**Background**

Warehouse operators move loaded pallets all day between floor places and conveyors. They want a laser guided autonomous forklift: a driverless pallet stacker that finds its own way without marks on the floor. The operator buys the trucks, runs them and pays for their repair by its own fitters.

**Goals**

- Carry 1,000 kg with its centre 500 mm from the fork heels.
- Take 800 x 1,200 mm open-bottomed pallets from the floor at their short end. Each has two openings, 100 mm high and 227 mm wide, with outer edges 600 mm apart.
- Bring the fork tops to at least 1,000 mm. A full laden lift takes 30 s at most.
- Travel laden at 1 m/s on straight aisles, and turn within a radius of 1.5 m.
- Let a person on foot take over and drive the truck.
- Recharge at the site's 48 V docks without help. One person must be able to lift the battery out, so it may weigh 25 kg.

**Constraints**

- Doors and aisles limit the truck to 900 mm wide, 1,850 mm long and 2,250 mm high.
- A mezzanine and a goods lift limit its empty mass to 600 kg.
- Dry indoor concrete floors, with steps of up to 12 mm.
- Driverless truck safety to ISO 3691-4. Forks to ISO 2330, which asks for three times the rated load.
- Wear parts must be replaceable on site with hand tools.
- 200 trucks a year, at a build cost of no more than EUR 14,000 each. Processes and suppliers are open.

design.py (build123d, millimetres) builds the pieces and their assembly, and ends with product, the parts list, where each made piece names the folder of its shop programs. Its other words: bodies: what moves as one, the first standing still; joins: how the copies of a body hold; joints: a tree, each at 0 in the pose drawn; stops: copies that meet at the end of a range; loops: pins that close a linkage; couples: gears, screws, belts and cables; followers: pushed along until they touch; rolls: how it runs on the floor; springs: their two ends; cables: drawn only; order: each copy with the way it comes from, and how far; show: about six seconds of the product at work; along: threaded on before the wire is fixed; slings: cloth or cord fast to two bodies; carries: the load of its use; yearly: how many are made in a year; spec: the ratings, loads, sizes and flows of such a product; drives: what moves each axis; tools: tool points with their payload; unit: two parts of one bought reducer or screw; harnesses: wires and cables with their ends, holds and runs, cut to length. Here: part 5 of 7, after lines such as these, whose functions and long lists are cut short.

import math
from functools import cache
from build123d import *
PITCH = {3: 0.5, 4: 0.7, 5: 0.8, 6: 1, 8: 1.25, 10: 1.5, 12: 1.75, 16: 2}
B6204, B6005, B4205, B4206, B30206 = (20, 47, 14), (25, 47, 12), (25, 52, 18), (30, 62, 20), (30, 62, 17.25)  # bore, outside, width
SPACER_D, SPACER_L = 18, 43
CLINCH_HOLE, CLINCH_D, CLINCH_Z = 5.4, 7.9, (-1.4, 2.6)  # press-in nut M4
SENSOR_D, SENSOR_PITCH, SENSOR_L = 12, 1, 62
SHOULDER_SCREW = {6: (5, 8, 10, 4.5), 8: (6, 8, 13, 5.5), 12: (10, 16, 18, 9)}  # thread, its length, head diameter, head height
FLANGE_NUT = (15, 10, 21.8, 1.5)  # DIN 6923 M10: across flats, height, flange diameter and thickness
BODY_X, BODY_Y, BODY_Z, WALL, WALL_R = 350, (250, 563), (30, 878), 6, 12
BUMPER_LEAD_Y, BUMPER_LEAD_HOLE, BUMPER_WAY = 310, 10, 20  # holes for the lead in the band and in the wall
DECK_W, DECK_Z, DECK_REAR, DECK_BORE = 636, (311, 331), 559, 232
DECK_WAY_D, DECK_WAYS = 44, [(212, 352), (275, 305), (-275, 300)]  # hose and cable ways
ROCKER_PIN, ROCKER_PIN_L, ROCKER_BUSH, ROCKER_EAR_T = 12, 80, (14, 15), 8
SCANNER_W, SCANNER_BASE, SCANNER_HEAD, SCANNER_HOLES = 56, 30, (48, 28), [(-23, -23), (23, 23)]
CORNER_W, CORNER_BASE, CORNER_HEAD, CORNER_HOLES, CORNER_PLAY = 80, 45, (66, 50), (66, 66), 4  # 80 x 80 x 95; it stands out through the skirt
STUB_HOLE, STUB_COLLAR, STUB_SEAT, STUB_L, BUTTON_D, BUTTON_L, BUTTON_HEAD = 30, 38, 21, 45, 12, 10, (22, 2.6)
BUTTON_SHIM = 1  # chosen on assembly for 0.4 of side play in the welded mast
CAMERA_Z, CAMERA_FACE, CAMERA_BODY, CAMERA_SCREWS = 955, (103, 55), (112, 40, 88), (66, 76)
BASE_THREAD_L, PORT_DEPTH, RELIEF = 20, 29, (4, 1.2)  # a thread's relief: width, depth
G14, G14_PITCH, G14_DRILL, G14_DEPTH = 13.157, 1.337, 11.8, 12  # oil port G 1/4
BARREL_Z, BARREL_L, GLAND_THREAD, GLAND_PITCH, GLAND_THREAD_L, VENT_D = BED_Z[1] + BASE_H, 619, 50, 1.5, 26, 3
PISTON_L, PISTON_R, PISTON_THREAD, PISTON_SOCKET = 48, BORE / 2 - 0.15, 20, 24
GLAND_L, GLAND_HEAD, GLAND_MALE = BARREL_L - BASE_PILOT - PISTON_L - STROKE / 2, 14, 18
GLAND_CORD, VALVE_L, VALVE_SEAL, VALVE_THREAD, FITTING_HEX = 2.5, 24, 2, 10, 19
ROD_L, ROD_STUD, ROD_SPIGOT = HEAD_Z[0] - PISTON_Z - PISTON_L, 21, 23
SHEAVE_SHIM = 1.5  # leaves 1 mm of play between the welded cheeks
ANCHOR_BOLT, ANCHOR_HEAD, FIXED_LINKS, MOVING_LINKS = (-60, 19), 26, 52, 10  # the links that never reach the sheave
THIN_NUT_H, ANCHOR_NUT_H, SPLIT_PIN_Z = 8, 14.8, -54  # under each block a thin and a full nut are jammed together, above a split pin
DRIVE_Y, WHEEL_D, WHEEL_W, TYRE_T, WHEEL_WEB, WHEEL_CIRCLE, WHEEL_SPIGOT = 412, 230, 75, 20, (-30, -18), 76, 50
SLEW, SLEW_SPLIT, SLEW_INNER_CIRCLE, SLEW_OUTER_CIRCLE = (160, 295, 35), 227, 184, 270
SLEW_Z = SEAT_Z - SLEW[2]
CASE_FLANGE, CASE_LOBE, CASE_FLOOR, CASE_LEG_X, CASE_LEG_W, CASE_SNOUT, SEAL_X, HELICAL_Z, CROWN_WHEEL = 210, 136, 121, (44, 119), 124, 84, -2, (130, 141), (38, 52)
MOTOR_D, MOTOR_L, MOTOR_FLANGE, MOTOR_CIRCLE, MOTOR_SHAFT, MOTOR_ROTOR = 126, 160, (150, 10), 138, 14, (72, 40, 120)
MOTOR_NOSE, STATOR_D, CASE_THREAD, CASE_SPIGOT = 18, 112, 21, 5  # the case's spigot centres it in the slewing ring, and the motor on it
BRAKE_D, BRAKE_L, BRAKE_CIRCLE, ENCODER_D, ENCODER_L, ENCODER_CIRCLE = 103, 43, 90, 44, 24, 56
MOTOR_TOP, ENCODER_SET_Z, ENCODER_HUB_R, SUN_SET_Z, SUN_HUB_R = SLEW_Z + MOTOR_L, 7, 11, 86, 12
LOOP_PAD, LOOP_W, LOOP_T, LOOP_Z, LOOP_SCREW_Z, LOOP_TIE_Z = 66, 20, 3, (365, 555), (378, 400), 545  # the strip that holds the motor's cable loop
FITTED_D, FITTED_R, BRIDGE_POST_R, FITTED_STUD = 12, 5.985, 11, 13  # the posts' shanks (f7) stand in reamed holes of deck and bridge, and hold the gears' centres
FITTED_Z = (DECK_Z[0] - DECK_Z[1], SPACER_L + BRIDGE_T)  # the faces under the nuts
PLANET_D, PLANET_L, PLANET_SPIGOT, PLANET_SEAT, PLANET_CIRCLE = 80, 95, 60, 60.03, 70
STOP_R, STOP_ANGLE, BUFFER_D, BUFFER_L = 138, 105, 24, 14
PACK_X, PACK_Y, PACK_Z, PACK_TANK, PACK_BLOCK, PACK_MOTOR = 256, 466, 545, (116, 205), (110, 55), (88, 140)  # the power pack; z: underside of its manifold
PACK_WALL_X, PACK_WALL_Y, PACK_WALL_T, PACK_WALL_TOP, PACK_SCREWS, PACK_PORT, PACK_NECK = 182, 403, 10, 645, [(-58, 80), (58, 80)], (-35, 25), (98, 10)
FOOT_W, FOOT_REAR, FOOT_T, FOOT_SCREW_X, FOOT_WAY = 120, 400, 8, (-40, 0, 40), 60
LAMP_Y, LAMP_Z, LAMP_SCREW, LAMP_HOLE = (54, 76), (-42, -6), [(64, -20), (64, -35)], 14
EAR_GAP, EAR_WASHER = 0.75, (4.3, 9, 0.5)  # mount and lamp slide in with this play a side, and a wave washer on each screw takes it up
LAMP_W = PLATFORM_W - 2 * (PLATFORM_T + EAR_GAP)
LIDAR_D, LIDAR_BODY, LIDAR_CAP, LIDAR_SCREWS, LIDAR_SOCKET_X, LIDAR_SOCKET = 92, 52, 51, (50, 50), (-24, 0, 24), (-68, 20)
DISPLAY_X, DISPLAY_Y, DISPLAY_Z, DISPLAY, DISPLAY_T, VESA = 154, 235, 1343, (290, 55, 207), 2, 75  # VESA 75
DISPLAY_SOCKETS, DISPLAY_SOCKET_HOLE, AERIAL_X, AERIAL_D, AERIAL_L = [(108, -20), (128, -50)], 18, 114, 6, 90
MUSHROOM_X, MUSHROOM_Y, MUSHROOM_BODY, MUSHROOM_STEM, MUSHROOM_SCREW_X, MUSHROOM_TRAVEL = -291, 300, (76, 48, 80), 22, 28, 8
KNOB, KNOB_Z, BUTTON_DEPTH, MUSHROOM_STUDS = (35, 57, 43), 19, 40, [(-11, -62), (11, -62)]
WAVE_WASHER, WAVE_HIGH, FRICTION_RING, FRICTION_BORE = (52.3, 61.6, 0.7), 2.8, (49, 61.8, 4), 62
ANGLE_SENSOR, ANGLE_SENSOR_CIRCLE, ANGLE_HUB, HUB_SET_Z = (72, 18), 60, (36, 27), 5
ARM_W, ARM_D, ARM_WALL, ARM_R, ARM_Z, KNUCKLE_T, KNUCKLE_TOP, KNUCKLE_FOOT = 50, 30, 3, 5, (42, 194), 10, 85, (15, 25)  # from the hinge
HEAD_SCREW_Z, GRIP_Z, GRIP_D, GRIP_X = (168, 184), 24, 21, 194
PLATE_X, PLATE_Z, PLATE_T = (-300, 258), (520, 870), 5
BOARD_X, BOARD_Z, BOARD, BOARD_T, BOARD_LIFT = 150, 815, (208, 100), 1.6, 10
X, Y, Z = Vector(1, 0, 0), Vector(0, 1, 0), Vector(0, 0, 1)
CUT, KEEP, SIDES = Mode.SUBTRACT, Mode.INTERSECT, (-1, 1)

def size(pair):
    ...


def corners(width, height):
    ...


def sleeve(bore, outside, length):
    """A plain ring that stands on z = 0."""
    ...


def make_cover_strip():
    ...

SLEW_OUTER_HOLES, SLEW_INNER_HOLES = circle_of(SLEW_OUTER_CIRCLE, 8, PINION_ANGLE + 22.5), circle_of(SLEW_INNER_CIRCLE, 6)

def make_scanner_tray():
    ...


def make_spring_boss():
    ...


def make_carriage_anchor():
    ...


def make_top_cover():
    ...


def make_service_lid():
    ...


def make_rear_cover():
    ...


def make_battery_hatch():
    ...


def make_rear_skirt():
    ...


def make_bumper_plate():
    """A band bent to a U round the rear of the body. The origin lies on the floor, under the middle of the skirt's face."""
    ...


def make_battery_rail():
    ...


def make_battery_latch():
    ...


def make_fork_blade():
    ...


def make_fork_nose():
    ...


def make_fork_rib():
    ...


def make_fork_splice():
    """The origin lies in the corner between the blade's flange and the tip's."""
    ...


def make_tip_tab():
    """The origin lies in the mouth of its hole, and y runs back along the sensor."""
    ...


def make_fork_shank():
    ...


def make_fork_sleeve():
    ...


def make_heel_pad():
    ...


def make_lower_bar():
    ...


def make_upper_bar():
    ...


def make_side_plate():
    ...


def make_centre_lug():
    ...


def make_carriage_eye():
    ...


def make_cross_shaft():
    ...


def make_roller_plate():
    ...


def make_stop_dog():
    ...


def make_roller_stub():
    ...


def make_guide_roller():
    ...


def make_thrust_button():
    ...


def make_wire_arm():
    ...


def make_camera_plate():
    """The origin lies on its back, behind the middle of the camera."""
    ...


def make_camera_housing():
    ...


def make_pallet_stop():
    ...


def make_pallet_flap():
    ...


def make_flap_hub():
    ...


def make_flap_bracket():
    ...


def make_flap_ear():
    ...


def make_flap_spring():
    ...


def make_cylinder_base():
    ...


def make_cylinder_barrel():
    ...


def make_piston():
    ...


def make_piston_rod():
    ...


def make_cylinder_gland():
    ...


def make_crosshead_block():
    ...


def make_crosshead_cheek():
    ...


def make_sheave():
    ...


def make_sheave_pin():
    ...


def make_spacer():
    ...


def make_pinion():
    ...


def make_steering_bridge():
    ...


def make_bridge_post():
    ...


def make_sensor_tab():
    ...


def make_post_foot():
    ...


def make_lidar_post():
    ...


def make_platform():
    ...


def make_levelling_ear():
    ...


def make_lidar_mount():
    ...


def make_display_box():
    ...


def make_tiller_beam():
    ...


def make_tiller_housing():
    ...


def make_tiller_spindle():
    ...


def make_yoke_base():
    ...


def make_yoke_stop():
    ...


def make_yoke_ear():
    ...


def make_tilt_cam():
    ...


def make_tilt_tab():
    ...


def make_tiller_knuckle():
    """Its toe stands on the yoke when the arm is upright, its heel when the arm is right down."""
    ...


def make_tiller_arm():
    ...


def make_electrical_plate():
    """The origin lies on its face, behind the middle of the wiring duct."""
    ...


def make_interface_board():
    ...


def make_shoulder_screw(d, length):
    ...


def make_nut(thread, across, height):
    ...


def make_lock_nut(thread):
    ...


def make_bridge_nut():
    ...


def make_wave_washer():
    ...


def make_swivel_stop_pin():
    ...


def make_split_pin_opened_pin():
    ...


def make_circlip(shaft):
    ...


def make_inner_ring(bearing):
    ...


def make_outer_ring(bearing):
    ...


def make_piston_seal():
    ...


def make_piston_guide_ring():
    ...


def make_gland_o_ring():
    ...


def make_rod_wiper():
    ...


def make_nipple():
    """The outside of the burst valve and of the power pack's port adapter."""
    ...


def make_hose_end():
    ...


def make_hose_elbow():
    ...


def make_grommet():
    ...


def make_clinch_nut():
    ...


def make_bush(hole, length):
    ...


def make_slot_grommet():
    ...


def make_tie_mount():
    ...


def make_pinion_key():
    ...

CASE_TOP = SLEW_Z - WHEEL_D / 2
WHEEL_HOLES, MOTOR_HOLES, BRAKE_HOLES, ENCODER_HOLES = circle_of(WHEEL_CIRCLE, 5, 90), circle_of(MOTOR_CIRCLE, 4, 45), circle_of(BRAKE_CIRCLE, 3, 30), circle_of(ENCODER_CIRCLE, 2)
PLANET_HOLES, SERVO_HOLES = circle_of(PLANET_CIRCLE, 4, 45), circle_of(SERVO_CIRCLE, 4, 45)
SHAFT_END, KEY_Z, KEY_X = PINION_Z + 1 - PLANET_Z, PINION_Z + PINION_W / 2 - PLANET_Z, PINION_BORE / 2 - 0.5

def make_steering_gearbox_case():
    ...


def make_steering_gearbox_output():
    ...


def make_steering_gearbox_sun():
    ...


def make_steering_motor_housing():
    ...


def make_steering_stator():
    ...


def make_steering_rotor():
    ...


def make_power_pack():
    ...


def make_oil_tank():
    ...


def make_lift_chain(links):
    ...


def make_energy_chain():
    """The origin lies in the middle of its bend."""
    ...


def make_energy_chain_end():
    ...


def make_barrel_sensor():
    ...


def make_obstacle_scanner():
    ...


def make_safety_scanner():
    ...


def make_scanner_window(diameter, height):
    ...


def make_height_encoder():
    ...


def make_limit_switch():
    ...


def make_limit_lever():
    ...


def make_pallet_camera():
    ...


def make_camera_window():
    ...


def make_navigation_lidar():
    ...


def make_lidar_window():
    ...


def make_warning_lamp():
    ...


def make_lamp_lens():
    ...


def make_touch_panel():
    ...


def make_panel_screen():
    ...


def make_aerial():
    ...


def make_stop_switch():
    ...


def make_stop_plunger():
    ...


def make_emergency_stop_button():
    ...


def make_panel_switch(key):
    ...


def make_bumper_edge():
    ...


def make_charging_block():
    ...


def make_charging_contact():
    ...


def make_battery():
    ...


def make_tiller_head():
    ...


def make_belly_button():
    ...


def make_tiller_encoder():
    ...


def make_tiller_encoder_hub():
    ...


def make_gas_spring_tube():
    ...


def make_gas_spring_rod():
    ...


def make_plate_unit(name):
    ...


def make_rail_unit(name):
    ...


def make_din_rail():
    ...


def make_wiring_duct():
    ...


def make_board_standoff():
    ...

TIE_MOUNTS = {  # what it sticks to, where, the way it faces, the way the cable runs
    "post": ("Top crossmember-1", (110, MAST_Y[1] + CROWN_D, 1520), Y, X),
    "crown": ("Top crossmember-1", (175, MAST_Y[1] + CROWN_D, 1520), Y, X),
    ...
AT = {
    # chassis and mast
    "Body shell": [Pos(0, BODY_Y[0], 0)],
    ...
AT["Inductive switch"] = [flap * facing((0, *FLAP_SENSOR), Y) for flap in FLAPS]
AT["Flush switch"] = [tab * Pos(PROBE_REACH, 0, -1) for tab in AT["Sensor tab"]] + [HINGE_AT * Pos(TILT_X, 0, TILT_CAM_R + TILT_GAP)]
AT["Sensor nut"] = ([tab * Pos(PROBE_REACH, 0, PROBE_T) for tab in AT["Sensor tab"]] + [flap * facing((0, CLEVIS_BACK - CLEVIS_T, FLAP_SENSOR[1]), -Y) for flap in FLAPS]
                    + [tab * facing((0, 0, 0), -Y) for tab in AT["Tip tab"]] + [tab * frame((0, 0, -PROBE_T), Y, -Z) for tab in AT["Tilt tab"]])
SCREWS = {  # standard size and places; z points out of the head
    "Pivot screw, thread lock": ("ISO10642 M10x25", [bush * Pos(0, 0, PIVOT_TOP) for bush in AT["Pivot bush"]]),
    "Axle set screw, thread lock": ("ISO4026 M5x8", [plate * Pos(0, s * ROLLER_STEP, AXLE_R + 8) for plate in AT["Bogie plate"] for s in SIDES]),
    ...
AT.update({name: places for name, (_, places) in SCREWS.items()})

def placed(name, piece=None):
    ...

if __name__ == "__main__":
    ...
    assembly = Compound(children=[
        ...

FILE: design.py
        *placed("Spacer", make_spacer()),  # Spacer
        *placed("Stop buffer", sleeve(SPACER_D - 0.5, BUFFER_D, BUFFER_L)),  # Stop buffer
        *placed("Sensor tab", make_sensor_tab()),  # Sensor tab
        *placed("Bridge post", make_bridge_post()),  # Bridge post
        *placed("Bridge nut", make_bridge_nut()),  # Bridge nut
        *placed("Steering bridge", make_steering_bridge()),  # Steering bridge
        *placed("Steering gearbox case", make_steering_gearbox_case()),  # Steering gearbox case
        *placed("Steering gearbox output", make_steering_gearbox_output()),  # Steering gearbox output
        *placed("Steering gearbox sun", make_steering_gearbox_sun()),  # Steering gearbox sun
        *placed("Steering motor housing", make_steering_motor_housing()),  # Steering motor housing
        *placed("Steering stator", make_steering_stator()),  # Steering stator
        *placed("Steering rotor", make_steering_rotor()),  # Steering rotor
        *placed("Pinion", make_pinion()),  # Pinion
        *placed("Pinion key", make_pinion_key()),  # Pinion key
        *placed("Pinion washer", sleeve(6.4, 30, 2)),  # Pinion washer
        *placed("Fork blade", make_fork_blade()),  # Fork blade
        *placed("Fork shank", make_fork_shank()),  # Fork shank
        *placed("Fork nose", make_fork_nose()),  # Fork nose
        *placed("Fork rib", make_fork_rib()),  # Fork rib
        *placed("Fork splice", make_fork_splice()),  # Fork splice
        *placed("Tip tab", make_tip_tab()),  # Tip tab
        *placed("Tip sensor", make_barrel_sensor()),  # Tip sensor
        *placed("Fork sleeve", make_fork_sleeve()),  # Fork sleeve
        *placed("Heel pad", make_heel_pad()),  # Heel pad
        *placed("Lower bar", make_lower_bar()),  # Lower bar
        *placed("Upper bar", make_upper_bar()),  # Upper bar
        *placed("Side plate", make_side_plate()),  # Side plate
        *placed("Centre lug", make_centre_lug()),  # Centre lug
        *placed("Carriage eye", make_carriage_eye()),  # Carriage eye
        *placed("Cross shaft", make_cross_shaft()),  # Cross shaft
        *placed("Shaft circlip", make_circlip(35)),  # Shaft circlip
        *placed("Roller plate", make_roller_plate()),  # Roller plate
        *placed("Roller stub", make_roller_stub()),  # Roller stub
        *placed("Stop dog", make_stop_dog()),  # Stop dog
        *placed("Guide roller", make_guide_roller()),  # Guide roller
        *placed("Guide bearing inner ring", make_inner_ring(B4206)),  # Guide bearing inner ring
        *placed("Guide bearing outer ring", make_outer_ring(B4206)),  # Guide bearing outer ring
        *placed("Stub circlip", make_circlip(30)),  # Stub circlip
        *placed("Button shim", sleeve(BUTTON_D + 0.2, 18, BUTTON_SHIM)),  # Button shim
        *placed("Thrust button", make_thrust_button()),  # Thrust button
        *placed("Carriage anchor", make_carriage_anchor()),  # Carriage anchor
        *placed("Wire arm", make_wire_arm()),  # Wire arm
        *placed("Camera plate", make_camera_plate()),  # Camera plate
        *placed("Camera housing", make_camera_housing()),  # Camera housing
        *placed("Pallet stop", make_pallet_stop()),  # Pallet stop
        *placed("Pallet camera", make_pallet_camera()),  # Pallet camera
        *placed("Camera window", make_camera_window()),  # Camera window
        *placed("Flap bracket", make_flap_bracket()),  # Flap bracket
        *placed("Pallet flap", make_pallet_flap()),  # Pallet flap
        *placed("Flap hub", make_flap_hub()),  # Flap hub
        *placed("Flap ear", make_flap_ear()),  # Flap ear
        *placed("Flap pin", make_shoulder_screw(6, 40)),  # Flap pin
        *placed("Flap nut", make_nut(5, 8, 4.7)),  # Flap nut
        *placed("Flap spring", make_flap_spring()),  # Flap spring
        *placed("Cylinder base", make_cylinder_base()),  # Cylinder base
        *placed("Base washer", sleeve(11, 34, 3)),  # Base washer
        *placed("Cylinder barrel", make_cylinder_barrel()),  # Cylinder barrel
        *placed("Cylinder gland", make_cylinder_gland()),  # Cylinder gland
        *placed("Gland O-ring", make_gland_o_ring()),  # Gland O-ring
        *placed("Rod wiper", make_rod_wiper()),  # Rod wiper
        *placed("Piston", make_piston()),  # Piston
        *placed("Piston seal", make_piston_seal()),  # Piston seal
        *placed("Piston guide ring", make_piston_guide_ring()),  # Piston guide ring
        *placed("Piston rod", make_piston_rod()),  # Piston rod
        *placed("Valve seal", sleeve(13.7, 20.6, VALVE_SEAL)),  # Valve seal
        *placed("Burst valve", make_nipple()),  # Burst valve
        *placed("Port adapter", make_nipple()),  # Port adapter
        *placed("Hose end", make_hose_end()),  # Hose end
        *placed("Hose elbow", make_hose_elbow()),  # Hose elbow
        *placed("Crosshead block", make_crosshead_block()),  # Crosshead block
        *placed("Crosshead cheek", make_crosshead_cheek()),  # Crosshead cheek
        *placed("Sheave", make_sheave()),  # Sheave
        *placed("Sheave bearing inner ring", make_inner_ring(B4205)),  # Sheave bearing inner ring
        *placed("Sheave bearing outer ring", make_outer_ring(B4205)),  # Sheave bearing outer ring
        *placed("Sheave shim", sleeve(25.1, 33, SHEAVE_SHIM)),  # Sheave shim
        *placed("Sheave pin", make_sheave_pin()),  # Sheave pin
        *placed("Pin circlip", make_circlip(25)),  # Pin circlip
        *placed("Guard nut", make_lock_nut(8)),  # Guard nut
        *placed("Lift chain fixed end", make_lift_chain(FIXED_LINKS)),  # Lift chain fixed end
        *placed("Lift chain carriage end", make_lift_chain(MOVING_LINKS)),  # Lift chain carriage end
        *placed("Anchor nut", make_nut(16, 24, ANCHOR_NUT_H)),  # Anchor nut
        *placed("Anchor lock nut", make_nut(16, 24, THIN_NUT_H)),  # Anchor lock nut
        *placed("Split pin", make_split_pin_opened_pin()),  # Split pin
        *placed("Energy chain", make_energy_chain()),  # Energy chain
        *placed("Energy chain fixed end", make_energy_chain_end()),  # Energy chain fixed end
        *placed("Energy chain moving end", make_energy_chain_end()),  # Energy chain moving end
        *placed("Power pack", make_power_pack()),  # Power pack
        *placed("Oil tank", make_oil_tank()),  # Oil tank
        *placed("Height encoder", make_height_encoder()),  # Height encoder
        *placed("Limit switch", make_limit_switch()),  # Limit switch
        *placed("Limit lever", make_limit_lever()),  # Limit lever
        *placed("Post foot", make_post_foot()),  # Post foot
        *placed("Lidar post", make_lidar_post()),  # Lidar post
        *placed("Platform", make_platform()),  # Platform
        *placed("Levelling ear", make_levelling_ear()),  # Levelling ear
        *placed("Lidar mount", make_lidar_mount()),  # Lidar mount
        *placed("Navigation lidar", make_navigation_lidar()),  # Navigation lidar
        *placed("Lidar window", make_lidar_window()),  # Lidar window
        *placed("Warning lamp", make_warning_lamp()),  # Warning lamp
        *placed("Lamp lens", make_lamp_lens()),  # Lamp lens
        *placed("Ear washer", sleeve(*EAR_WASHER)),  # Ear washer
        *placed("Display box", make_display_box()),  # Display box
        *placed("Touch panel", make_touch_panel()),  # Touch panel
        *placed("Panel screen", make_panel_screen()),  # Panel screen
        *placed("Aerial", make_aerial()),  # Aerial
        *placed("Cover strip", make_cover_strip()),  # Cover strip
        *placed("Scanner tray", make_scanner_tray()),  # Scanner tray
        *placed("Obstacle scanner", make_obstacle_scanner()),  # Obstacle scanner
        *placed("Scanner window", make_scanner_window(*SCANNER_HEAD)),  # Scanner window
        *placed("Safety scanner", make_safety_scanner()),  # Safety scanner
        *placed("Safety scanner window", make_scanner_window(*CORNER_HEAD)),  # Safety scanner window
        *placed("Tiller beam", make_tiller_beam()),  # Tiller beam
        *placed("Tiller housing", make_tiller_housing()),  # Tiller housing
        *placed("Wave washer", make_wave_washer()),  # Wave washer
        *placed("Friction ring", sleeve(*FRICTION_RING)),  # Friction ring
        *placed("Tiller bearing inner ring", make_inner_ring(B6005)),  # Tiller bearing inner ring
        *placed("Tiller bearing outer ring", make_outer_ring(B6005)),  # Tiller bearing outer ring
        *placed("Tiller spindle", make_tiller_spindle()),  # Tiller spindle
        *placed("Swivel stop pin", make_swivel_stop_pin()),  # Swivel stop pin
        *placed("Tiller encoder", make_tiller_encoder()),  # Tiller encoder
        *placed("Tiller encoder hub", make_tiller_encoder_hub()),  # Tiller encoder hub
        *placed("Yoke base", make_yoke_base()),  # Yoke base
        *placed("Yoke stop", make_yoke_stop()),  # Yoke stop
        *placed("Yoke ear", make_yoke_ear()),  # Yoke ear
        *placed("Tiller knuckle", make_tiller_knuckle()),  # Tiller knuckle
        *placed("Tiller arm", make_tiller_arm()),  # Tiller arm
        *placed("Tilt cam", make_tilt_cam()),  # Tilt cam
        *placed("Tilt tab", make_tilt_tab()),  # Tilt tab
        *placed("Spring boss", make_spring_boss()),  # Spring boss
        *placed("Tiller head", make_tiller_head()),  # Tiller head
        *placed("Belly button", make_belly_button()),  # Belly button
        *placed("Gas spring tube", make_gas_spring_tube()),  # Gas spring tube
        *placed("Gas spring rod", make_gas_spring_rod()),  # Gas spring rod
        *placed("Eye pin", make_shoulder_screw(8, 12)),  # Eye pin
        *placed("Top cover", make_top_cover()),  # Top cover
        *placed("Service lid", make_service_lid()),  # Service lid
        *placed("Rear cover", make_rear_cover()),  # Rear cover
        *placed("Battery hatch", make_battery_hatch()),  # Battery hatch
        *placed("Rear skirt", make_rear_skirt()),  # Rear skirt
        *placed("Bumper plate", make_bumper_plate()),  # Bumper plate
        *placed("Bumper edge", make_bumper_edge()),  # Bumper edge
        *placed("Charging block", make_charging_block()),  # Charging block
        *placed("Plus contact", make_charging_contact()),  # Plus contact
        *placed("Minus contact", make_charging_contact()),  # Minus contact
        *placed("Battery", make_battery()),  # Battery
        *placed("Battery rail", make_battery_rail()),  # Battery rail
        *placed("Battery latch", make_battery_latch()),  # Battery latch
        *placed("Stop switch", make_stop_switch()),  # Stop switch
        *placed("Stop plunger", make_stop_plunger()),  # Stop plunger
        *placed("Emergency stop button", make_emergency_stop_button()),  # Emergency stop button
        *placed("Key switch", make_panel_switch(key=True)),  # Key switch
        *placed("Reset button", make_panel_switch(key=False)),  # Reset button
        *placed("Panel nut", make_nut(22, 27, 6)),  # Panel nut
        *placed("Grommet", make_grommet()),  # Grommet
        *placed("Slot grommet", make_slot_grommet()),  # Slot grommet
        *placed("Deck cable bush", make_bush(DECK_WAY_D, size(DECK_Z))),  # Deck cable bush
        *placed("Post cable bush", make_bush(FOOT_WAY, FOOT_T)),  # Post cable bush
        *placed("Bumper cable bush", make_bush(BUMPER_WAY, WALL)),  # Bumper cable bush
        *placed("Clinch nut", make_clinch_nut()),  # Clinch nut
        *placed("Tie mount", make_tie_mount()),  # Tie mount
        *placed("Electrical plate", make_electrical_plate()),  # Electrical plate
        *placed("Wiring duct", make_wiring_duct()),  # Wiring duct
        *placed("DIN rail", make_din_rail()),  # DIN rail
        *placed("Fuse block", make_plate_unit("Fuse block")),  # Fuse block
        *placed("Precharge module", make_plate_unit("Precharge module")),  # Precharge module
        *placed("Main contactor", make_plate_unit("Main contactor")),  # Main contactor
        *placed("Charge contactor", make_plate_unit("Main contactor")),  # Charge contactor
        *placed("Distribution block", make_plate_unit("Distribution block")),  # Distribution block
        *placed("Traction drive", make_plate_unit("Traction drive")),  # Traction drive
        *placed("Steering drive", make_plate_unit("Steering drive")),  # Steering drive
        *placed("Speaker", make_plate_unit("Speaker")),  # Speaker
        *placed("Converter", make_rail_unit("Converter")),  # Converter
        *placed("Safety relay", make_rail_unit("Safety relay")),  # Safety relay
        *placed("PLC", make_rail_unit("PLC")),  # PLC
        *placed("Ethernet switch", make_rail_unit("Ethernet switch")),  # Ethernet switch
        *placed("Computer", make_rail_unit("Computer")),  # Computer
        *placed("Board standoff", make_board_standoff()),  # Board standoff
        *placed("Interface board", make_interface_board()),  # Interface board
        *placed("Inductive switch", make_barrel_sensor()),  # Inductive switch
        *placed("Flush switch", make_barrel_sensor()),  # Flush switch
        *placed("Sensor nut", make_nut(SENSOR_D, 17, 4)),  # Sensor nut
        *placed("Pivot screw, thread lock"),  # Pivot screw, thread lock
        *placed("Axle set screw, thread lock"),  # Axle set screw, thread lock
        *placed("Castor screw, thread lock"),  # Castor screw, thread lock
        *placed("Scanner screw"),  # Scanner screw
        *placed("Safety scanner screw"),  # Safety scanner screw
        *placed("Tray screw, thread lock"),  # Tray screw, thread lock
        *placed("Wheel screw, thread lock"),  # Wheel screw, thread lock
        *placed("Motor screw"),  # Motor screw
        *placed("Brake screw"),  # Brake screw
        *placed("Encoder screw"),  # Encoder screw
        *placed("Encoder set screw, thread lock"),  # Encoder set screw, thread lock
        *placed("Sun set screw, thread lock"),  # Sun set screw, thread lock
        *placed("Hub set screw, thread lock"),  # Hub set screw, thread lock
        *placed("Loop screw, thread lock"),  # Loop screw, thread lock
        *placed("Deck screw"),  # Deck screw
        *placed("Ring gear screw"),  # Ring gear screw
        *placed("Lug screw"),  # Lug screw
        *placed("Stop post screw"),  # Stop post screw
        *placed("Gearbox screw"),  # Gearbox screw
        *placed("Servo screw"),  # Servo screw
        *placed("Pinion screw, thread lock"),  # Pinion screw, thread lock
        *placed("Sleeve set screw, thread lock"),  # Sleeve set screw, thread lock
        *placed("Dog screw, thread lock"),  # Dog screw, thread lock
        *placed("Crosshead set screw, thread lock"),  # Crosshead set screw, thread lock
        *placed("Guard screw"),  # Guard screw
        *placed("Base screw"),  # Base screw
        *placed("Stay screw, thread lock"),  # Stay screw, thread lock
        *placed("Camera plate screw, thread lock"),  # Camera plate screw, thread lock
        *placed("Camera screw"),  # Camera screw
        *placed("Flap bracket screw, thread lock"),  # Flap bracket screw, thread lock
        *placed("Seat screw, thread lock"),  # Seat screw, thread lock
        *placed("Chain end screw"),  # Chain end screw
        *placed("Height encoder screw, thread lock"),  # Height encoder screw, thread lock
        *placed("Limit switch screw"),  # Limit switch screw
        *placed("Strip screw"),  # Strip screw
        *placed("Post screw, thread lock"),  # Post screw, thread lock
        *placed("Lidar screw, thread lock"),  # Lidar screw, thread lock
        *placed("Levelling screw, thread lock"),  # Levelling screw, thread lock
        *placed("Lamp screw"),  # Lamp screw
        *placed("Panel screw"),  # Panel screw
        *placed("Display screw"),  # Display screw
        *placed("Pack screw, thread lock"),  # Pack screw, thread lock
        *placed("Beam screw"),  # Beam screw
        *placed("Housing screw"),  # Housing screw
        *placed("Tiller encoder screw"),  # Tiller encoder screw
        *placed("Yoke screw"),  # Yoke screw
        *placed("Head screw"),  # Head screw
        *placed("Top cover screw"),  # Top cover screw
        *placed("Rear cover screw"),  # Rear cover screw
        *placed("Skirt screw"),  # Skirt screw
        *placed("Hatch screw"),  # Hatch screw
        *placed("Lid screw"),  # Lid screw
        *placed("Contactor screw, thread lock"),  # Contactor screw, thread lock
        *placed("Bumper screw, thread lock"),  # Bumper screw, thread lock
        *placed("Charging block screw"),  # Charging block screw
        *placed("Rail screw"),  # Rail screw
        *placed("Latch screw"),  # Latch screw
        *placed("Stop switch screw"),  # Stop switch screw
        *placed("Plate screw"),  # Plate screw
        *placed("Unit screw"),  # Unit screw
        *placed("Board screw"),  # Board screw
    ])


# ---- Product
def copies(*names):
    """All copies of the pieces named; a name that ends in a number is that copy."""
    return [copy for name in names for copy in ([f"{name}-{k + 1}" for k in range(len(AT[name]))] if name in AT else [name])]


def share(k, count, *names):
    """The k-th of count equal shares of each piece's copies."""
    return [copy for name in names for copy in copies(name)[k * len(AT[name]) // count:(k + 1) * len(AT[name]) // count]]


def mount_copy(name):
    return f"Tie mount-{list(TIE_MOUNTS).index(name) + 1}"


def xyz(point):
    return [round(v, 3) for v in (point.position if isinstance(point, Location) else Vector(*point))]


def made(material, finish, *names):
    return {name: {"folder": name.lower().replace(" ", "_"), "material": material, "finish": finish} for name in names}


def unit(bought, material, finish, **grams):
    return {name.replace("_", " "): {"bought": bought, "material": material, "finish": finish, "grams": mass} for name, mass in grams.items()}


def thread(d, start, way, length, pitch=None, male=False):
    return {"male": male, "d": d, "pitch": pitch or PITCH[d], "from": xyz(start), "to": xyz(Vector(*start) + way * length)}


BLACK, DARK = "#1c1c1e paint", "#1c1c1e plastic"
DRIVE_GEARBOX, TRACTION_MOTOR = "AGV drive gearbox, helical and spiral bevel reducer 32:1, 300 N m", "traction servo motor 48 V 900 W, 3000 rpm, 2.9 N m, peak 8.6 N m"
STEERING_MOTOR = "steering servo motor 48 V 400 W, 3000 rpm, 1.27 N m, with battery-less multi-turn absolute encoder, BiSS-C"
POWER_PACK = "hydraulic power pack 48 V 800 W, 0.7 cm3, 2 l tank, relief 170 bar, with contactor, check and lowering valves and flow regulator"
DRIVE_WHEEL, LIDAR = "polyurethane drive wheel 230 x 75, five holes, 1200 kg", "navigation lidar 24 V 8 W, one plane, 60 m, Ethernet"
SCANNER = "obstacle laser scanner 24 V 3 W, 8 m, stop, warning and fault outputs, eight field sets on three inputs"
SAFE_SCANNER = "safety laser scanner 24 V 6 W, type 3, protective field 5 m, warning field 20 m, two safe and two warning outputs, eight field sets on three pairs of inputs"
CAMERA, LAMP, TOUCH = "pallet depth camera, 8 m, IP65, PoE 6 W", "LED warning lamp 24 V 5 W", "10.1 inch touch panel 24 V 12 W with Wi-Fi client, VESA 75"
HANDLE, CHARGER, DISCONNECT = "tiller head 24 V with thumb wheels and horn on CAN, and a hard-wired belly switch", "charging contact block, two poles, 60 V 35 A", "emergency stop disconnect switch 80 V 125 A with 2 NC contacts"
PIECES = {
    **made("structural steel S355", BLACK, "Leg", "Left upright", "Right upright", "Cylinder bed", "Fork shank", "Fork rib", "Fork splice", "Fork sleeve", "Lower bar", "Upper bar", "Side plate", "Centre lug", "Roller plate",
           "Roller stub", "Stop dog", "Fixed anchor", "Bulkhead rib", "Carriage anchor", "Crosshead block", "Crosshead cheek", "Bogie plate", "Fork blade", "Castor rocker"),
    **made("mild steel S235", BLACK, "Body shell", "Left nose cheek", "Right nose cheek", "Nose bar", "Bogie stop", "Top crossmember", "Crossmember lug", "Mast tie", "Deck", "Deck ledge", "Rocker ear", "Spring post", "Scanner bracket",
           "Cover lug", "Plate boss", "Cable bar", "Pump wall", "Battery tray", "Cylinder stay", "Chain block", "Switch plate", "Display standoff", "Display bracket", "Fork nose", "Tip tab", "Heel pad",
           "Carriage eye", "Wire arm", "Camera plate", "Pallet stop", "Flap bracket", "Flap ear", "Flap hub", "Post foot", "Lidar post", "Platform", "Levelling ear", "Scanner tray", "Tiller beam", "Tiller housing", "Yoke base",
           "Yoke ear", "Yoke stop", "Tiller knuckle", "Tiller arm", "Tilt cam", "Tilt tab", "Spring boss", "Rear skirt", "Bumper plate"),
    **made("steel DC01", BLACK, "Top cover", "Service lid", "Rear cover", "Battery hatch", "Battery latch", "Cover strip", "Camera housing", "Pallet flap", "Lidar mount", "Display box"),
    **made("structural steel S355", BLACK, "Cylinder base", "Cylinder barrel"),
    **made("mild steel S235", "zinc steel", "Castor shim", "Steering bridge", "Stop lug", "Sensor tab", "Loop strip"),
    **made("steel C45", "blackened steel", "Roller axle", "Pivot bush", "Spacer", "Bridge post", "Sheave", "Tiller spindle"),
    **made("alloy steel 42CrMo4", "blackened steel", "Cross shaft", "Sheave pin", "Ring gear", "Pinion"),
    **made("bearing steel 100Cr6", "blackened steel", "Guide roller"),
    **made("hardened shaft steel", "chrome", "Piston rod"),
    **made("cast iron", "blackened steel", "Piston", "Cylinder gland"),
    **made("phosphor bronze", "bronze", "Thrust button"),
    **made("aluminium 6061-T6", "aluminium", "Electrical plate", "Battery rail"),
    **made("stainless steel 304", "stainless steel", "Flap spring"),
    **made("spring steel", BLACK, "Castor spring"),
    **made("FR4", "green", "Interface board"),
    **{name: {"bought": standard, "finish": "blackened steel"} for name, (standard, _) in SCREWS.items()},
    **{f"{use} bearing {ring} ring": {"bought": standard} for use, standard in (("Load", "BEARING 6204"), ("Tiller", "BEARING 6005")) for ring in ("inner", "outer")},
    **{name: {"bought": standard, "finish": "blackened steel"} for name, standard in (
        ("Anchor nut", "ISO4032 M16"), ("Anchor lock nut", "ISO4035 M16"), ("Guard nut", "ISO7040 M8"), ("Rocker nut", "ISO7040 M10"), ("Flap nut", "ISO4032 M5"), ("Ear washer", "DIN137 M4"), ("Swivel stop pin", "ISO2338 12x20"))},
    "Gland O-ring": {"bought": "ORING 41x2.5", "material": "rubber NBR"},
    **unit("double-row ball bearing 4206-2RS, 30 x 62 x 20, static 21 kN", "bearing steel", "ground steel", Guide_bearing_inner_ring=85, Guide_bearing_outer_ring=190),
    **unit("double-row ball bearing 4205-2RS, 25 x 52 x 18, static 15 kN", "bearing steel", "ground steel", Sheave_bearing_inner_ring=55, Sheave_bearing_outer_ring=115),
    **unit("shaft circlip DIN 471 35 x 1.5", "spring steel", "blackened steel", Shaft_circlip=4),
    **unit("shaft circlip DIN 471 30 x 1.5", "spring steel", "blackened steel", Stub_circlip=3),
    **unit("shaft circlip DIN 471 25 x 1.2", "spring steel", "blackened steel", Pin_circlip=2),
    **unit("shim ring DIN 988 12 x 18 x 1", "steel", "blackened steel", Button_shim=1),
    **unit("shim ring DIN 988 20 x 28 x 2", "steel", "blackened steel", Axle_shim=5),
    **unit("shim ring DIN 988 25 x 33 x 1.5", "steel", "blackened steel", Sheave_shim=4),
    **unit("large washer 6.4 x 30 x 2", "steel", "zinc steel", Pinion_washer=10),
    **unit("large washer ISO 7094 11 x 34 x 3", "steel", "zinc steel", Base_washer=19),
    **unit("parallel key DIN 6885 A 6 x 6 x 20", "steel", "steel", Pinion_key=5),
    **unit("opened split pin ISO1234 4 x 25, in 16 mm pin, zinc-plated steel", "mild steel", "zinc steel", Split_pin=2.9),
    **unit("shoulder screw 6 x 40, thread M5 x 8", "steel", "blackened steel", Flap_pin=12),
    **unit("shoulder screw 8 x 12, thread M6 x 8", "steel", "blackened steel", Eye_pin=11),
    **unit("shoulder screw ISO 7379 12 x 80, thread M10 x 16", "steel", "blackened steel", Rocker_pin=95),
    **unit("wrapped plain bush ISO 3547 12 x 14 x 15, PTFE lined", "steel", "zinc steel", Rocker_bush=4),
    **unit("serrated flange nut M10, class 8, zinc plated, DIN 6923", "steel", "zinc steel", Bridge_nut=13),
    **unit("wave spring washer for bearing 6206, 61.6 x 52.3 x 0.7, 120 N", "spring steel", "bright steel", Wave_washer=4.6),
    **unit("friction lining ring 49 x 61.8 x 4", "phenolic", "brown plastic", Friction_ring=8),
    **unit("hydraulic piston seal 35 x 45 x 8, polyurethane u-cup, 400 bar", "TPU", "blue rubber", Piston_seal=4),
    **unit("split piston guide ring 42 x 45 x 15", "PTFE", "brown plastic", Piston_guide_ring=10),
    **unit("rod wiper 35 x 45 x 7/10", "rubber NBR", "black rubber", Rod_wiper=8),
    **unit("bonded seal G 1/4", "steel", "zinc steel", Valve_seal=2),
    **unit("hose-burst valve in a double nipple G 1/4, 350 bar", "steel", "blackened steel", Burst_valve=45),
    **unit("double nipple G 1/4 with 60 degree cones, 400 bar", "steel", "zinc steel", Port_adapter=42),
    **unit("crimped hose fitting DN 6, straight, swivel nut G 1/4, 400 bar", "steel", "blackened steel", Hose_end=55),
    **unit("crimped hose fitting DN 6, 90 degree elbow, swivel nut G 1/4, 400 bar", "steel", "zinc steel", Hose_elbow=65),
    **unit("buffer ring 17.5 x 24 x 14", "rubber NBR", "black rubber", Stop_buffer=3),
    **unit("rubber grommet for a 34 mm hole, 6 mm panel", "rubber EPDM", "black rubber", Grommet=6),
    **unit("rubber grommet for a 56 x 22 slot, 3 mm panel", "rubber EPDM", "black rubber", Slot_grommet=2),
    **unit("ribbed push-in cable bush for a 44 mm hole", "PA6", DARK, Deck_cable_bush=5),
    **unit("ribbed push-in cable bush for a 60 mm hole", "PA6", DARK, Post_cable_bush=5),
    **unit("ribbed push-in cable bush for a 20 mm hole", "PA6", DARK, Bumper_cable_bush=2),
    **unit("knurled self-clinching nut M4", "steel", "zinc steel", Clinch_nut=1),
    **unit("self-adhesive cable tie mount 20 x 20", "PA6", DARK, Tie_mount=1),
    **unit("hexagon standoff M3 x 10, male and female", "brass", "nickel", Board_standoff=2),
    **unit("polyurethane load roller 70 x 62 on a steel core, for 6204 bearings, 500 kg", "polyurethane on steel", "#2a2a2c plastic", Load_roller=520),
    **unit("heavy swivel castor, top plate 100 x 85, 100 x 40 polyurethane, 300 kg", "steel", BLACK, Castor_plate=560, Castor_fork=420, Castor_wheel=850),
    **unit(DRIVE_WHEEL, "polyurethane", "#2a2a2c plastic", Drive_tyre=1200),
    **unit(DRIVE_WHEEL, "cast iron", "grey paint", Drive_wheel_centre=4900),
    **unit(DRIVE_GEARBOX, "cast iron", "dark grey paint", Drive_gearbox_case=16500),
    **unit(DRIVE_GEARBOX, "steel", "ground steel", Wheel_shaft=2200, Layshaft=1200, Input_pinion=70, Hub_taper_bearing=230, Crown_taper_bearing=230),
    **unit(DRIVE_GEARBOX, "rubber NBR", "black rubber", Wheel_shaft_seal=22),
    **unit(TRACTION_MOTOR, "aluminium", "aluminium", Traction_motor_housing=2100),
    **unit(TRACTION_MOTOR, "electrical steel and copper", "copper", Traction_stator=4400),
    **unit(TRACTION_MOTOR, "steel and magnets", "steel", Traction_rotor=2700),
    **unit("spring-applied brake 8 N m, 24 V 25 W, bore 14, 103 x 43", "steel", "zinc steel", Brake_body=1700, Brake_disc=150),
    **unit("absolute rotor encoder 5 V, 17 bit, BiSS-C, bore 14", "PBT-GF30", DARK, Traction_encoder=40, Traction_encoder_disc=12),
    **unit("sealed four-point slewing bearing 160 x 295 x 35, static 173 kN", "bearing steel", "ground steel", Slewing_outer_ring=7000, Slewing_inner_ring=5400),
    **unit("planetary gearbox size 80, 40:1, 110 N m, keyed shaft 20", "steel", "steel", Steering_gearbox_case=1950, Steering_gearbox_output=600, Steering_gearbox_sun=70),
    **unit(STEERING_MOTOR, "aluminium", BLACK, Steering_motor_housing=430),
    **unit(STEERING_MOTOR, "electrical steel and copper", "copper", Steering_stator=650),
    **unit(STEERING_MOTOR, "steel and magnets", "steel", Steering_rotor=450),
    **unit(POWER_PACK, "aluminium and steel", "aluminium", Power_pack=9500),
    **unit(POWER_PACK, "HDPE", "white plastic", Oil_tank=1900),
    **unit("leaf chain BL466, 12.7 pitch, 67 kN, long end with cross-drilled M16 anchor bolt", "alloy steel", "blackened steel", Lift_chain_fixed_end=1400),
    **unit("leaf chain BL466, 12.7 pitch, 67 kN, short end with cross-drilled M16 anchor bolt", "alloy steel", "blackened steel", Lift_chain_carriage_end=430),
    **unit("energy chain 19 x 12 inside, radius 50, with end brackets", "PA6", DARK, Energy_chain=190, Energy_chain_fixed_end=8, Energy_chain_moving_end=8),
    **unit("draw-wire absolute encoder 24 V, 1.25 m, CAN", "aluminium", BLACK, Height_encoder=450),
    **unit("roller lever limit switch 24 V 3 A, IP65", "zinc", BLACK, Limit_switch=130, Limit_lever=20),
    **unit("inductive proximity switch M12 x 1, 24 V, non-flush, 8 mm", "brass", "nickel", Inductive_switch=30),
    **unit("inductive proximity switch M12 x 1, 24 V, flush, 4 mm", "brass", "nickel", Flush_switch=30),
    **unit("photoelectric sensor M12 x 1, 24 V, background suppression, 400 mm, 16 degree line beam", "brass", "nickel", Tip_sensor=30),
    **unit("lock nut M12 x 1", "brass", "nickel", Sensor_nut=4),
    **unit(SCANNER, "aluminium", BLACK, Obstacle_scanner=140),
    **unit(SCANNER, "PC", DARK, Scanner_window=40),
    **unit(SAFE_SCANNER, "aluminium", BLACK, Safety_scanner=620),
    **unit(SAFE_SCANNER, "PC", DARK, Safety_scanner_window=180),
    **unit(LIDAR, "aluminium", BLACK, Navigation_lidar=620),
    **unit(LIDAR, "PC", "#e02a30 plastic", Lidar_window=220),
    **unit(CAMERA, "aluminium", "#b4b4b6 paint", Pallet_camera=520),
    **unit(CAMERA, "glass", "#3a1216 plastic", Camera_window=15),
    **unit(LAMP, "aluminium", BLACK, Warning_lamp=180),
    **unit(LAMP, "PC", "#f0a020 plastic", Lamp_lens=20),
    **unit(TOUCH, "aluminium", BLACK, Touch_panel=1700),
    **unit(TOUCH, "glass", "#14284a plastic", Panel_screen=75),
    **unit("Wi-Fi rod aerial 2.4 and 5 GHz", "ABS", DARK, Aerial=8),
    **unit(HANDLE, "PA6-GF30", DARK, Tiller_head=800),
    **unit(HANDLE, "PA6", "red plastic", Belly_button=30),
    **unit("hollow-shaft absolute encoder 24 V, bore 25, CAN", "aluminium", "aluminium", Tiller_encoder=140, Tiller_encoder_hub=30),
    **unit("gas spring 15/6, stroke 55, 150 N, eyes for 8 mm pins", "steel", BLACK, Gas_spring_tube=70, Gas_spring_rod=28),
    **unit("contact safety edge 48 x 20, formed to a U, 8k2 end resistor", "rubber EPDM", "#242426 rubber", Bumper_edge=850),
    **unit(CHARGER, "PA6-GF30 V0", DARK, Charging_block=180),
    **unit(CHARGER, "copper", "copper", Plus_contact=50, Minus_contact=50),
    **unit("LiFePO4 battery 48 V 30 Ah in a steel case, with BMS protection, thermistor, SB50 socket and M8 CAN socket", "steel", "#2aa6e0 paint", Battery=20000),
    **unit(DISCONNECT, "PA6-GF30 V0", DARK, Stop_switch=380, Stop_plunger=30),
    **unit("red mushroom knob 57 mm, M10", "PA6", "#e02a30 plastic", Emergency_stop_button=40),
    **unit("key switch 22 mm, off, automatic and manual, two poles, 60 V 2 A", "zinc", "chrome", Key_switch=60),
    **unit("push button 22 mm, 1 NO, 24 V 2 A", "PA6", "green plastic", Reset_button=25),
    **unit("panel nut M22 x 1.5", "PA6", DARK, Panel_nut=3),
    **unit("fuse block 58 V: main 40 A, charge 30 A, logic 7.5 A", "PBT-GF30 V0", DARK, Fuse_block=180),
    **unit("DC contactor 80 V 100 A, coil 24 V with suppressor, mirror contact", "PBT-GF30 V0", "#d8d8d0 plastic", Main_contactor=450, Charge_contactor=450),
    **unit("precharge module 58 V: relay with 24 V coil and suppressor, and 47 ohm PTC resistor", "PBT-GF30 V0", "grey plastic", Precharge_module=110),
    **unit("fused distribution block 58 V, two poles: 30 A, 15 A, 30 A, 5 A", "PBT-GF30 V0", "grey plastic", Distribution_block=350),
    **unit("servo drive 48 V 25 A, peak 70 A, CAN, with two-channel STO, speed output, and a 24 V brake output on a supply of its own", "aluminium", BLACK, Traction_drive=800),
    **unit("servo drive 48 V 12 A, peak 30 A, CAN, with two-channel STO, limit inputs and position output", "aluminium", BLACK, Steering_drive=500),
    **unit("voice alarm speaker 24 V 5 W", "ABS", DARK, Speaker=120),
    **unit("DC converter 48 V to 24 V 200 W with remote input, DIN rail", "aluminium", "aluminium", Converter=500),
    **unit("configurable two-channel safety relay 24 V with speed and steering angle monitors, field selection, STO outputs, Ethernet and three guided contact paths of 4 A, DIN rail", "PA6 V0", "yellow plastic", Safety_relay=350),
    **unit("PLC 24 V, 8 inputs, 6 outputs, CAN, DIN rail", "PC-ABS V0", "grey plastic", PLC=220),
    **unit("Ethernet switch 24 V, five ports with PoE, DIN rail", "aluminium", "#30507a paint", Ethernet_switch=300),
    **unit("fanless x86 industrial computer 24 V 25 W with CAN and inertial sensor, DIN rail", "aluminium", "dark grey paint", Computer=750),
    **unit("top-hat rail 35 x 7.5, EN 60715", "steel", "zinc steel", DIN_rail=100),
    **unit("slotted wiring duct 50 x 60", "PVC", "grey plastic", Wiring_duct=170),
}
THREADS = {
    "Piston": [thread(PISTON_THREAD, (0, 0, PISTON_L), -Z, PISTON_SOCKET, GLAND_PITCH)],
    "Piston rod": [thread(PISTON_THREAD, (0, 0, -ROD_STUD), Z, ROD_STUD - RELIEF[0], GLAND_PITCH, True)],
    "Cylinder barrel": [thread(GLAND_THREAD, (0, 0, BARREL_L), -Z, GLAND_MALE + 2, GLAND_PITCH)],
    "Cylinder gland": [thread(GLAND_THREAD, (0, 0, -GLAND_MALE), Z, GLAND_MALE - RELIEF[0], GLAND_PITCH, True)],
    **{name: [thread(G14, (0, 0, z), -Z, VALVE_THREAD, G14_PITCH, True) for z in (0, VALVE_L)] for name in ("Burst valve", "Port adapter")},
    **{name: [thread(G14, (0, 0, -VALVE_THREAD), Z, VALVE_THREAD, G14_PITCH)] for name in ("Hose end", "Hose elbow")},
    "Power pack": [thread(G14, (PACK_PORT[0], PACK_WALL_Y - PACK_Y, PACK_PORT[1]), Y, G14_DEPTH, G14_PITCH)],
    "Bridge post": [thread(10, (0, 0, z + s * FITTED_STUD), Z * -s, FITTED_STUD - 1, male=True) for s, z in zip(SIDES, FITTED_Z)],
    "Bridge nut": [thread(10, (0, 0, 0), Z, FLANGE_NUT[1])],
    **{name: [thread(SHOULDER_SCREW[d][0], (0, 0, 0), -Z, SHOULDER_SCREW[d][1], male=True)] for name, d in (("Flap pin", 6), ("Eye pin", 8), ("Rocker pin", ROCKER_PIN))},
    "Board standoff": [thread(3, (0, 0, 0), -Z, PLATE_T, male=True), thread(3, (0, 0, BOARD_LIFT), -Z, 7)],
    "Drive gearbox case": [thread(10, (*p, CASE_TOP), -Z, CASE_THREAD) for p in SLEW_INNER_HOLES] + [thread(6, (*p, CASE_TOP), -Z, 14) for p in MOTOR_HOLES],
    "Wheel shaft": [thread(10, (WHEEL_WEB[1], *p), X, SEAL_X - 2 - WHEEL_WEB[1]) for p in WHEEL_HOLES],

    "Traction motor housing": [thread(5, (*p, MOTOR_L), -Z, 10) for p in BRAKE_HOLES] + [thread(5, (0, LOOP_PAD, z - SLEW_Z), -Y, 8) for z in LOOP_SCREW_Z],
    "Traction encoder disc": [thread(3, (0, ENCODER_HUB_R, ENCODER_SET_Z), -Y, ENCODER_HUB_R - MOTOR_SHAFT / 2)],
    "Steering gearbox sun": [thread(5, (SUN_HUB_R, 0, SUN_SET_Z), -X, SUN_HUB_R - MOTOR_SHAFT / 2)],
    "Tiller encoder hub": [thread(4, (0, ANGLE_HUB[0] / 2, HUB_SET_Z), -Y, (ANGLE_HUB[0] - B6005[0]) / 2)],
    "Brake body": [thread(3, (*p, BRAKE_L), -Z, 8) for p in ENCODER_HOLES],
    "Slewing outer ring": [thread(10, (*p, SLEW[2]), -Z, SLEW[2]) for p in SLEW_OUTER_HOLES],
    "Steering gearbox case": [thread(5, (*p, 0), Z, 12) for p in PLANET_HOLES] + [thread(4, (*p, PLANET_L), -Z, 10) for p in SERVO_HOLES],
    "Steering gearbox output": [thread(6, (0, 0, SHAFT_END), Z, 16)],
    "Lift chain fixed end": [thread(16, (0, 0, ANCHOR_BOLT[0]), Z, size(ANCHOR_BOLT), male=True)],
    "Lift chain carriage end": [thread(16, (0, 0, ANCHOR_BOLT[0]), Z, size(ANCHOR_BOLT), male=True)],
    **{name: [thread(SENSOR_D, (0, 0, 0), Z, SENSOR_L - 4, SENSOR_PITCH, True)] for name in ("Inductive switch", "Flush switch", "Tip sensor")},
    "Clinch nut": [thread(4, (0, 0, CLINCH_Z[0]), Z, size(CLINCH_Z))],
    "Sensor nut": [thread(SENSOR_D, (0, 0, 0), Z, 4, SENSOR_PITCH)],
    "Pallet camera": [thread(4, (u, 0, v), Y, 8) for u, v in corners(*CAMERA_SCREWS)],
    "Navigation lidar": [thread(4, (*p, 0), Z, 8) for p in corners(*LIDAR_SCREWS)],
    "Warning lamp": [thread(4, (s * LAMP_W / 2, *p), X * -s, 8) for s in SIDES for p in LAMP_SCREW],
    "Touch panel": [thread(4, (*p, DISPLAY_T), Z, 10) for p in corners(VESA, VESA)] + [thread(AERIAL_D, (s * AERIAL_X, 3 - DISPLAY[2] / 2, DISPLAY[1] / 2), Y, 9, 0.75) for s in SIDES],
    "Aerial": [thread(AERIAL_D, (0, 0, 0), -Z, 10, 0.75, True)],
    "Tiller head": [thread(5, (0, ARM_D / 2 - ARM_WALL, z - ARM_Z[1]), -Y, 11) for z in HEAD_SCREW_Z],
    "Stop switch": [thread(5, (s * MUSHROOM_SCREW_X, 0, 0), -Z, 10) for s in SIDES],
    "Stop plunger": [thread(10, (0, 0, KNOB_Z + 24), -Z, 16, male=True)],
    "Emergency stop button": [thread(10, (0, 0, MUSHROOM_TRAVEL + 1), Z, 15)],
    "Key switch": [thread(22, (0, 0, 0), -Z, 14, 1.5, True)],
    "Reset button": [thread(22, (0, 0, 0), -Z, 14, 1.5, True)],
    "Panel nut": [thread(22, (0, 0, 0), Z, 6, 1.5)],
}
for name, threads in THREADS.items():
    PIECES[name]["threads"] = threads
# The split rings spring open to go on; the energy chain is really stiff links that hinge, drawn as one band
for name in ("Shaft circlip", "Stub circlip", "Pin circlip", "Piston guide ring", "Energy chain"):
    PIECES[name]["flexible"] = True
PIECES["Split pin"]["set"] = True  # it goes in straight, and its legs are then bent apart

HANDS = ("left", "right")
BODIES = {
    "chassis": ["Body shell-1"],
    "carriage": copies("Lower bar", "Upper bar", "Side plate", "Centre lug", "Carriage eye", "Roller plate", "Roller stub", "Carriage anchor", "Wire arm", "Guide bearing inner ring", "Stub circlip", "Button shim", "Thrust button",
                       "Cross shaft", "Shaft circlip", "Fork blade", "Fork shank", "Fork nose", "Fork rib", "Fork splice", "Fork sleeve", "Heel pad", "Sleeve set screw, thread lock", "Camera plate", "Camera housing", "Pallet stop",
                       "Pallet camera", "Camera window", "Camera plate screw, thread lock", "Camera screw", "Flap bracket", "Flap ear", "Flap bracket screw, thread lock", "Flap pin", "Flap nut", "Flap spring", "Seat screw, thread lock-2", "Seat screw, thread lock-4",
                       "Inductive switch", "Tip tab", "Tip sensor", *copies("Sensor nut")[2:6], "Lift chain carriage end", "Anchor nut-2", "Anchor lock nut-2", "Anchor lock nut-4", "Split pin-2", "Stop dog", "Dog screw, thread lock",
                       "Energy chain moving end", "Chain end screw-3", "Chain end screw-4", *map(mount_copy, ("carriage", "flap", "camera", "blade 1", "blade 2", "shank 1", "shank 2"))),
    "ram": copies("Piston", "Piston seal", "Piston guide ring", "Piston rod", "Crosshead block", "Crosshead cheek", "Crosshead set screw, thread lock", "Sheave pin", "Sheave shim", "Sheave bearing inner ring", "Pin circlip-1",
                  "Spacer-3", "Guard screw", "Guard nut"),
    "sheave": copies("Sheave", "Sheave bearing outer ring"),
    # The cones of the gearbox's taper bearings turn with the wheel shaft; each bearing is drawn as one ring in the case
    "drive unit": copies("Drive gearbox case", "Hub taper bearing", "Crown taper bearing", "Wheel shaft seal", "Traction motor housing", "Traction stator", "Motor screw", "Brake body", "Brake screw",
                         "Traction encoder", "Encoder screw", "Loop strip", "Loop screw, thread lock", "Slewing inner ring", "Ring gear", "Ring gear screw", "Stop lug", "Lug screw"),
    "drive wheel": copies("Drive tyre", "Drive wheel centre", "Wheel shaft", "Wheel screw, thread lock"),
    "layshaft": copies("Layshaft"),
    "traction rotor": copies("Traction rotor", "Input pinion", "Brake disc", "Traction encoder disc", "Encoder set screw, thread lock"),
    "steering pinion": copies("Steering gearbox output", "Pinion", "Pinion key", "Pinion washer", "Pinion screw, thread lock"),
    "steering rotor": copies("Steering rotor", "Steering gearbox sun", "Sun set screw, thread lock"),
    "tiller yoke": copies("Tiller spindle", "Tiller bearing inner ring", "Pin circlip-2", "Tiller encoder hub", "Hub set screw, thread lock", "Yoke base", "Yoke ear", "Yoke stop", "Tilt cam", "Yoke screw", "Eye pin-1"),
    "tiller": copies("Tiller arm", "Tiller knuckle", "Spring boss", "Tiller head", "Belly button", "Head screw", "Eye pin-2", "Tilt tab", "Flush switch-3", "Sensor nut-7") + share(2, 3, "Pivot bush", "Pivot screw, thread lock"),
    "gas spring rod": copies("Gas spring rod"),
    "gas spring tube": copies("Gas spring tube"),
    "stop button": copies("Stop plunger", "Emergency stop button"),
    "lower limit": ["Limit lever-1"],
    "upper limit": ["Limit lever-2"],
    **{f"{hand} bogie": share(k, 2, "Bogie plate", "Roller axle", "Load bearing inner ring", "Axle shim", "Axle set screw, thread lock") + share(k, 3, "Pivot bush", "Pivot screw, thread lock") for k, hand in enumerate(HANDS)},
    **{f"load roller {k + 1}": share(k, 4, "Load roller", "Load bearing outer ring") for k in range(4)},
    **{f"guide roller {k + 1}": share(k, 4, "Guide roller", "Guide bearing outer ring") for k in range(4)},
    **{f"{hand} rocker": share(k, 2, "Castor rocker", "Rocker bush", "Castor shim", "Castor plate", "Castor screw, thread lock") for k, hand in enumerate(HANDS)},
    **{f"{hand} castor": share(k, 2, "Castor fork") for k, hand in enumerate(HANDS)},
    **{f"{hand} castor wheel": share(k, 2, "Castor wheel") for k, hand in enumerate(HANDS)},
    **{f"{hand} flap": share(k, 2, "Pallet flap", "Flap hub") + [f"Seat screw, thread lock-{2 * k + 1}"] for k, hand in enumerate(HANDS)},
}


def joint(name, on, moves, at, axis, travel=None, kind="hinge", **more):
    return {"name": name, "type": kind, "on": on, "moves": moves, "at": xyz(at), "axis": xyz(axis), **({"range": list(travel)} if travel else {}), **more}
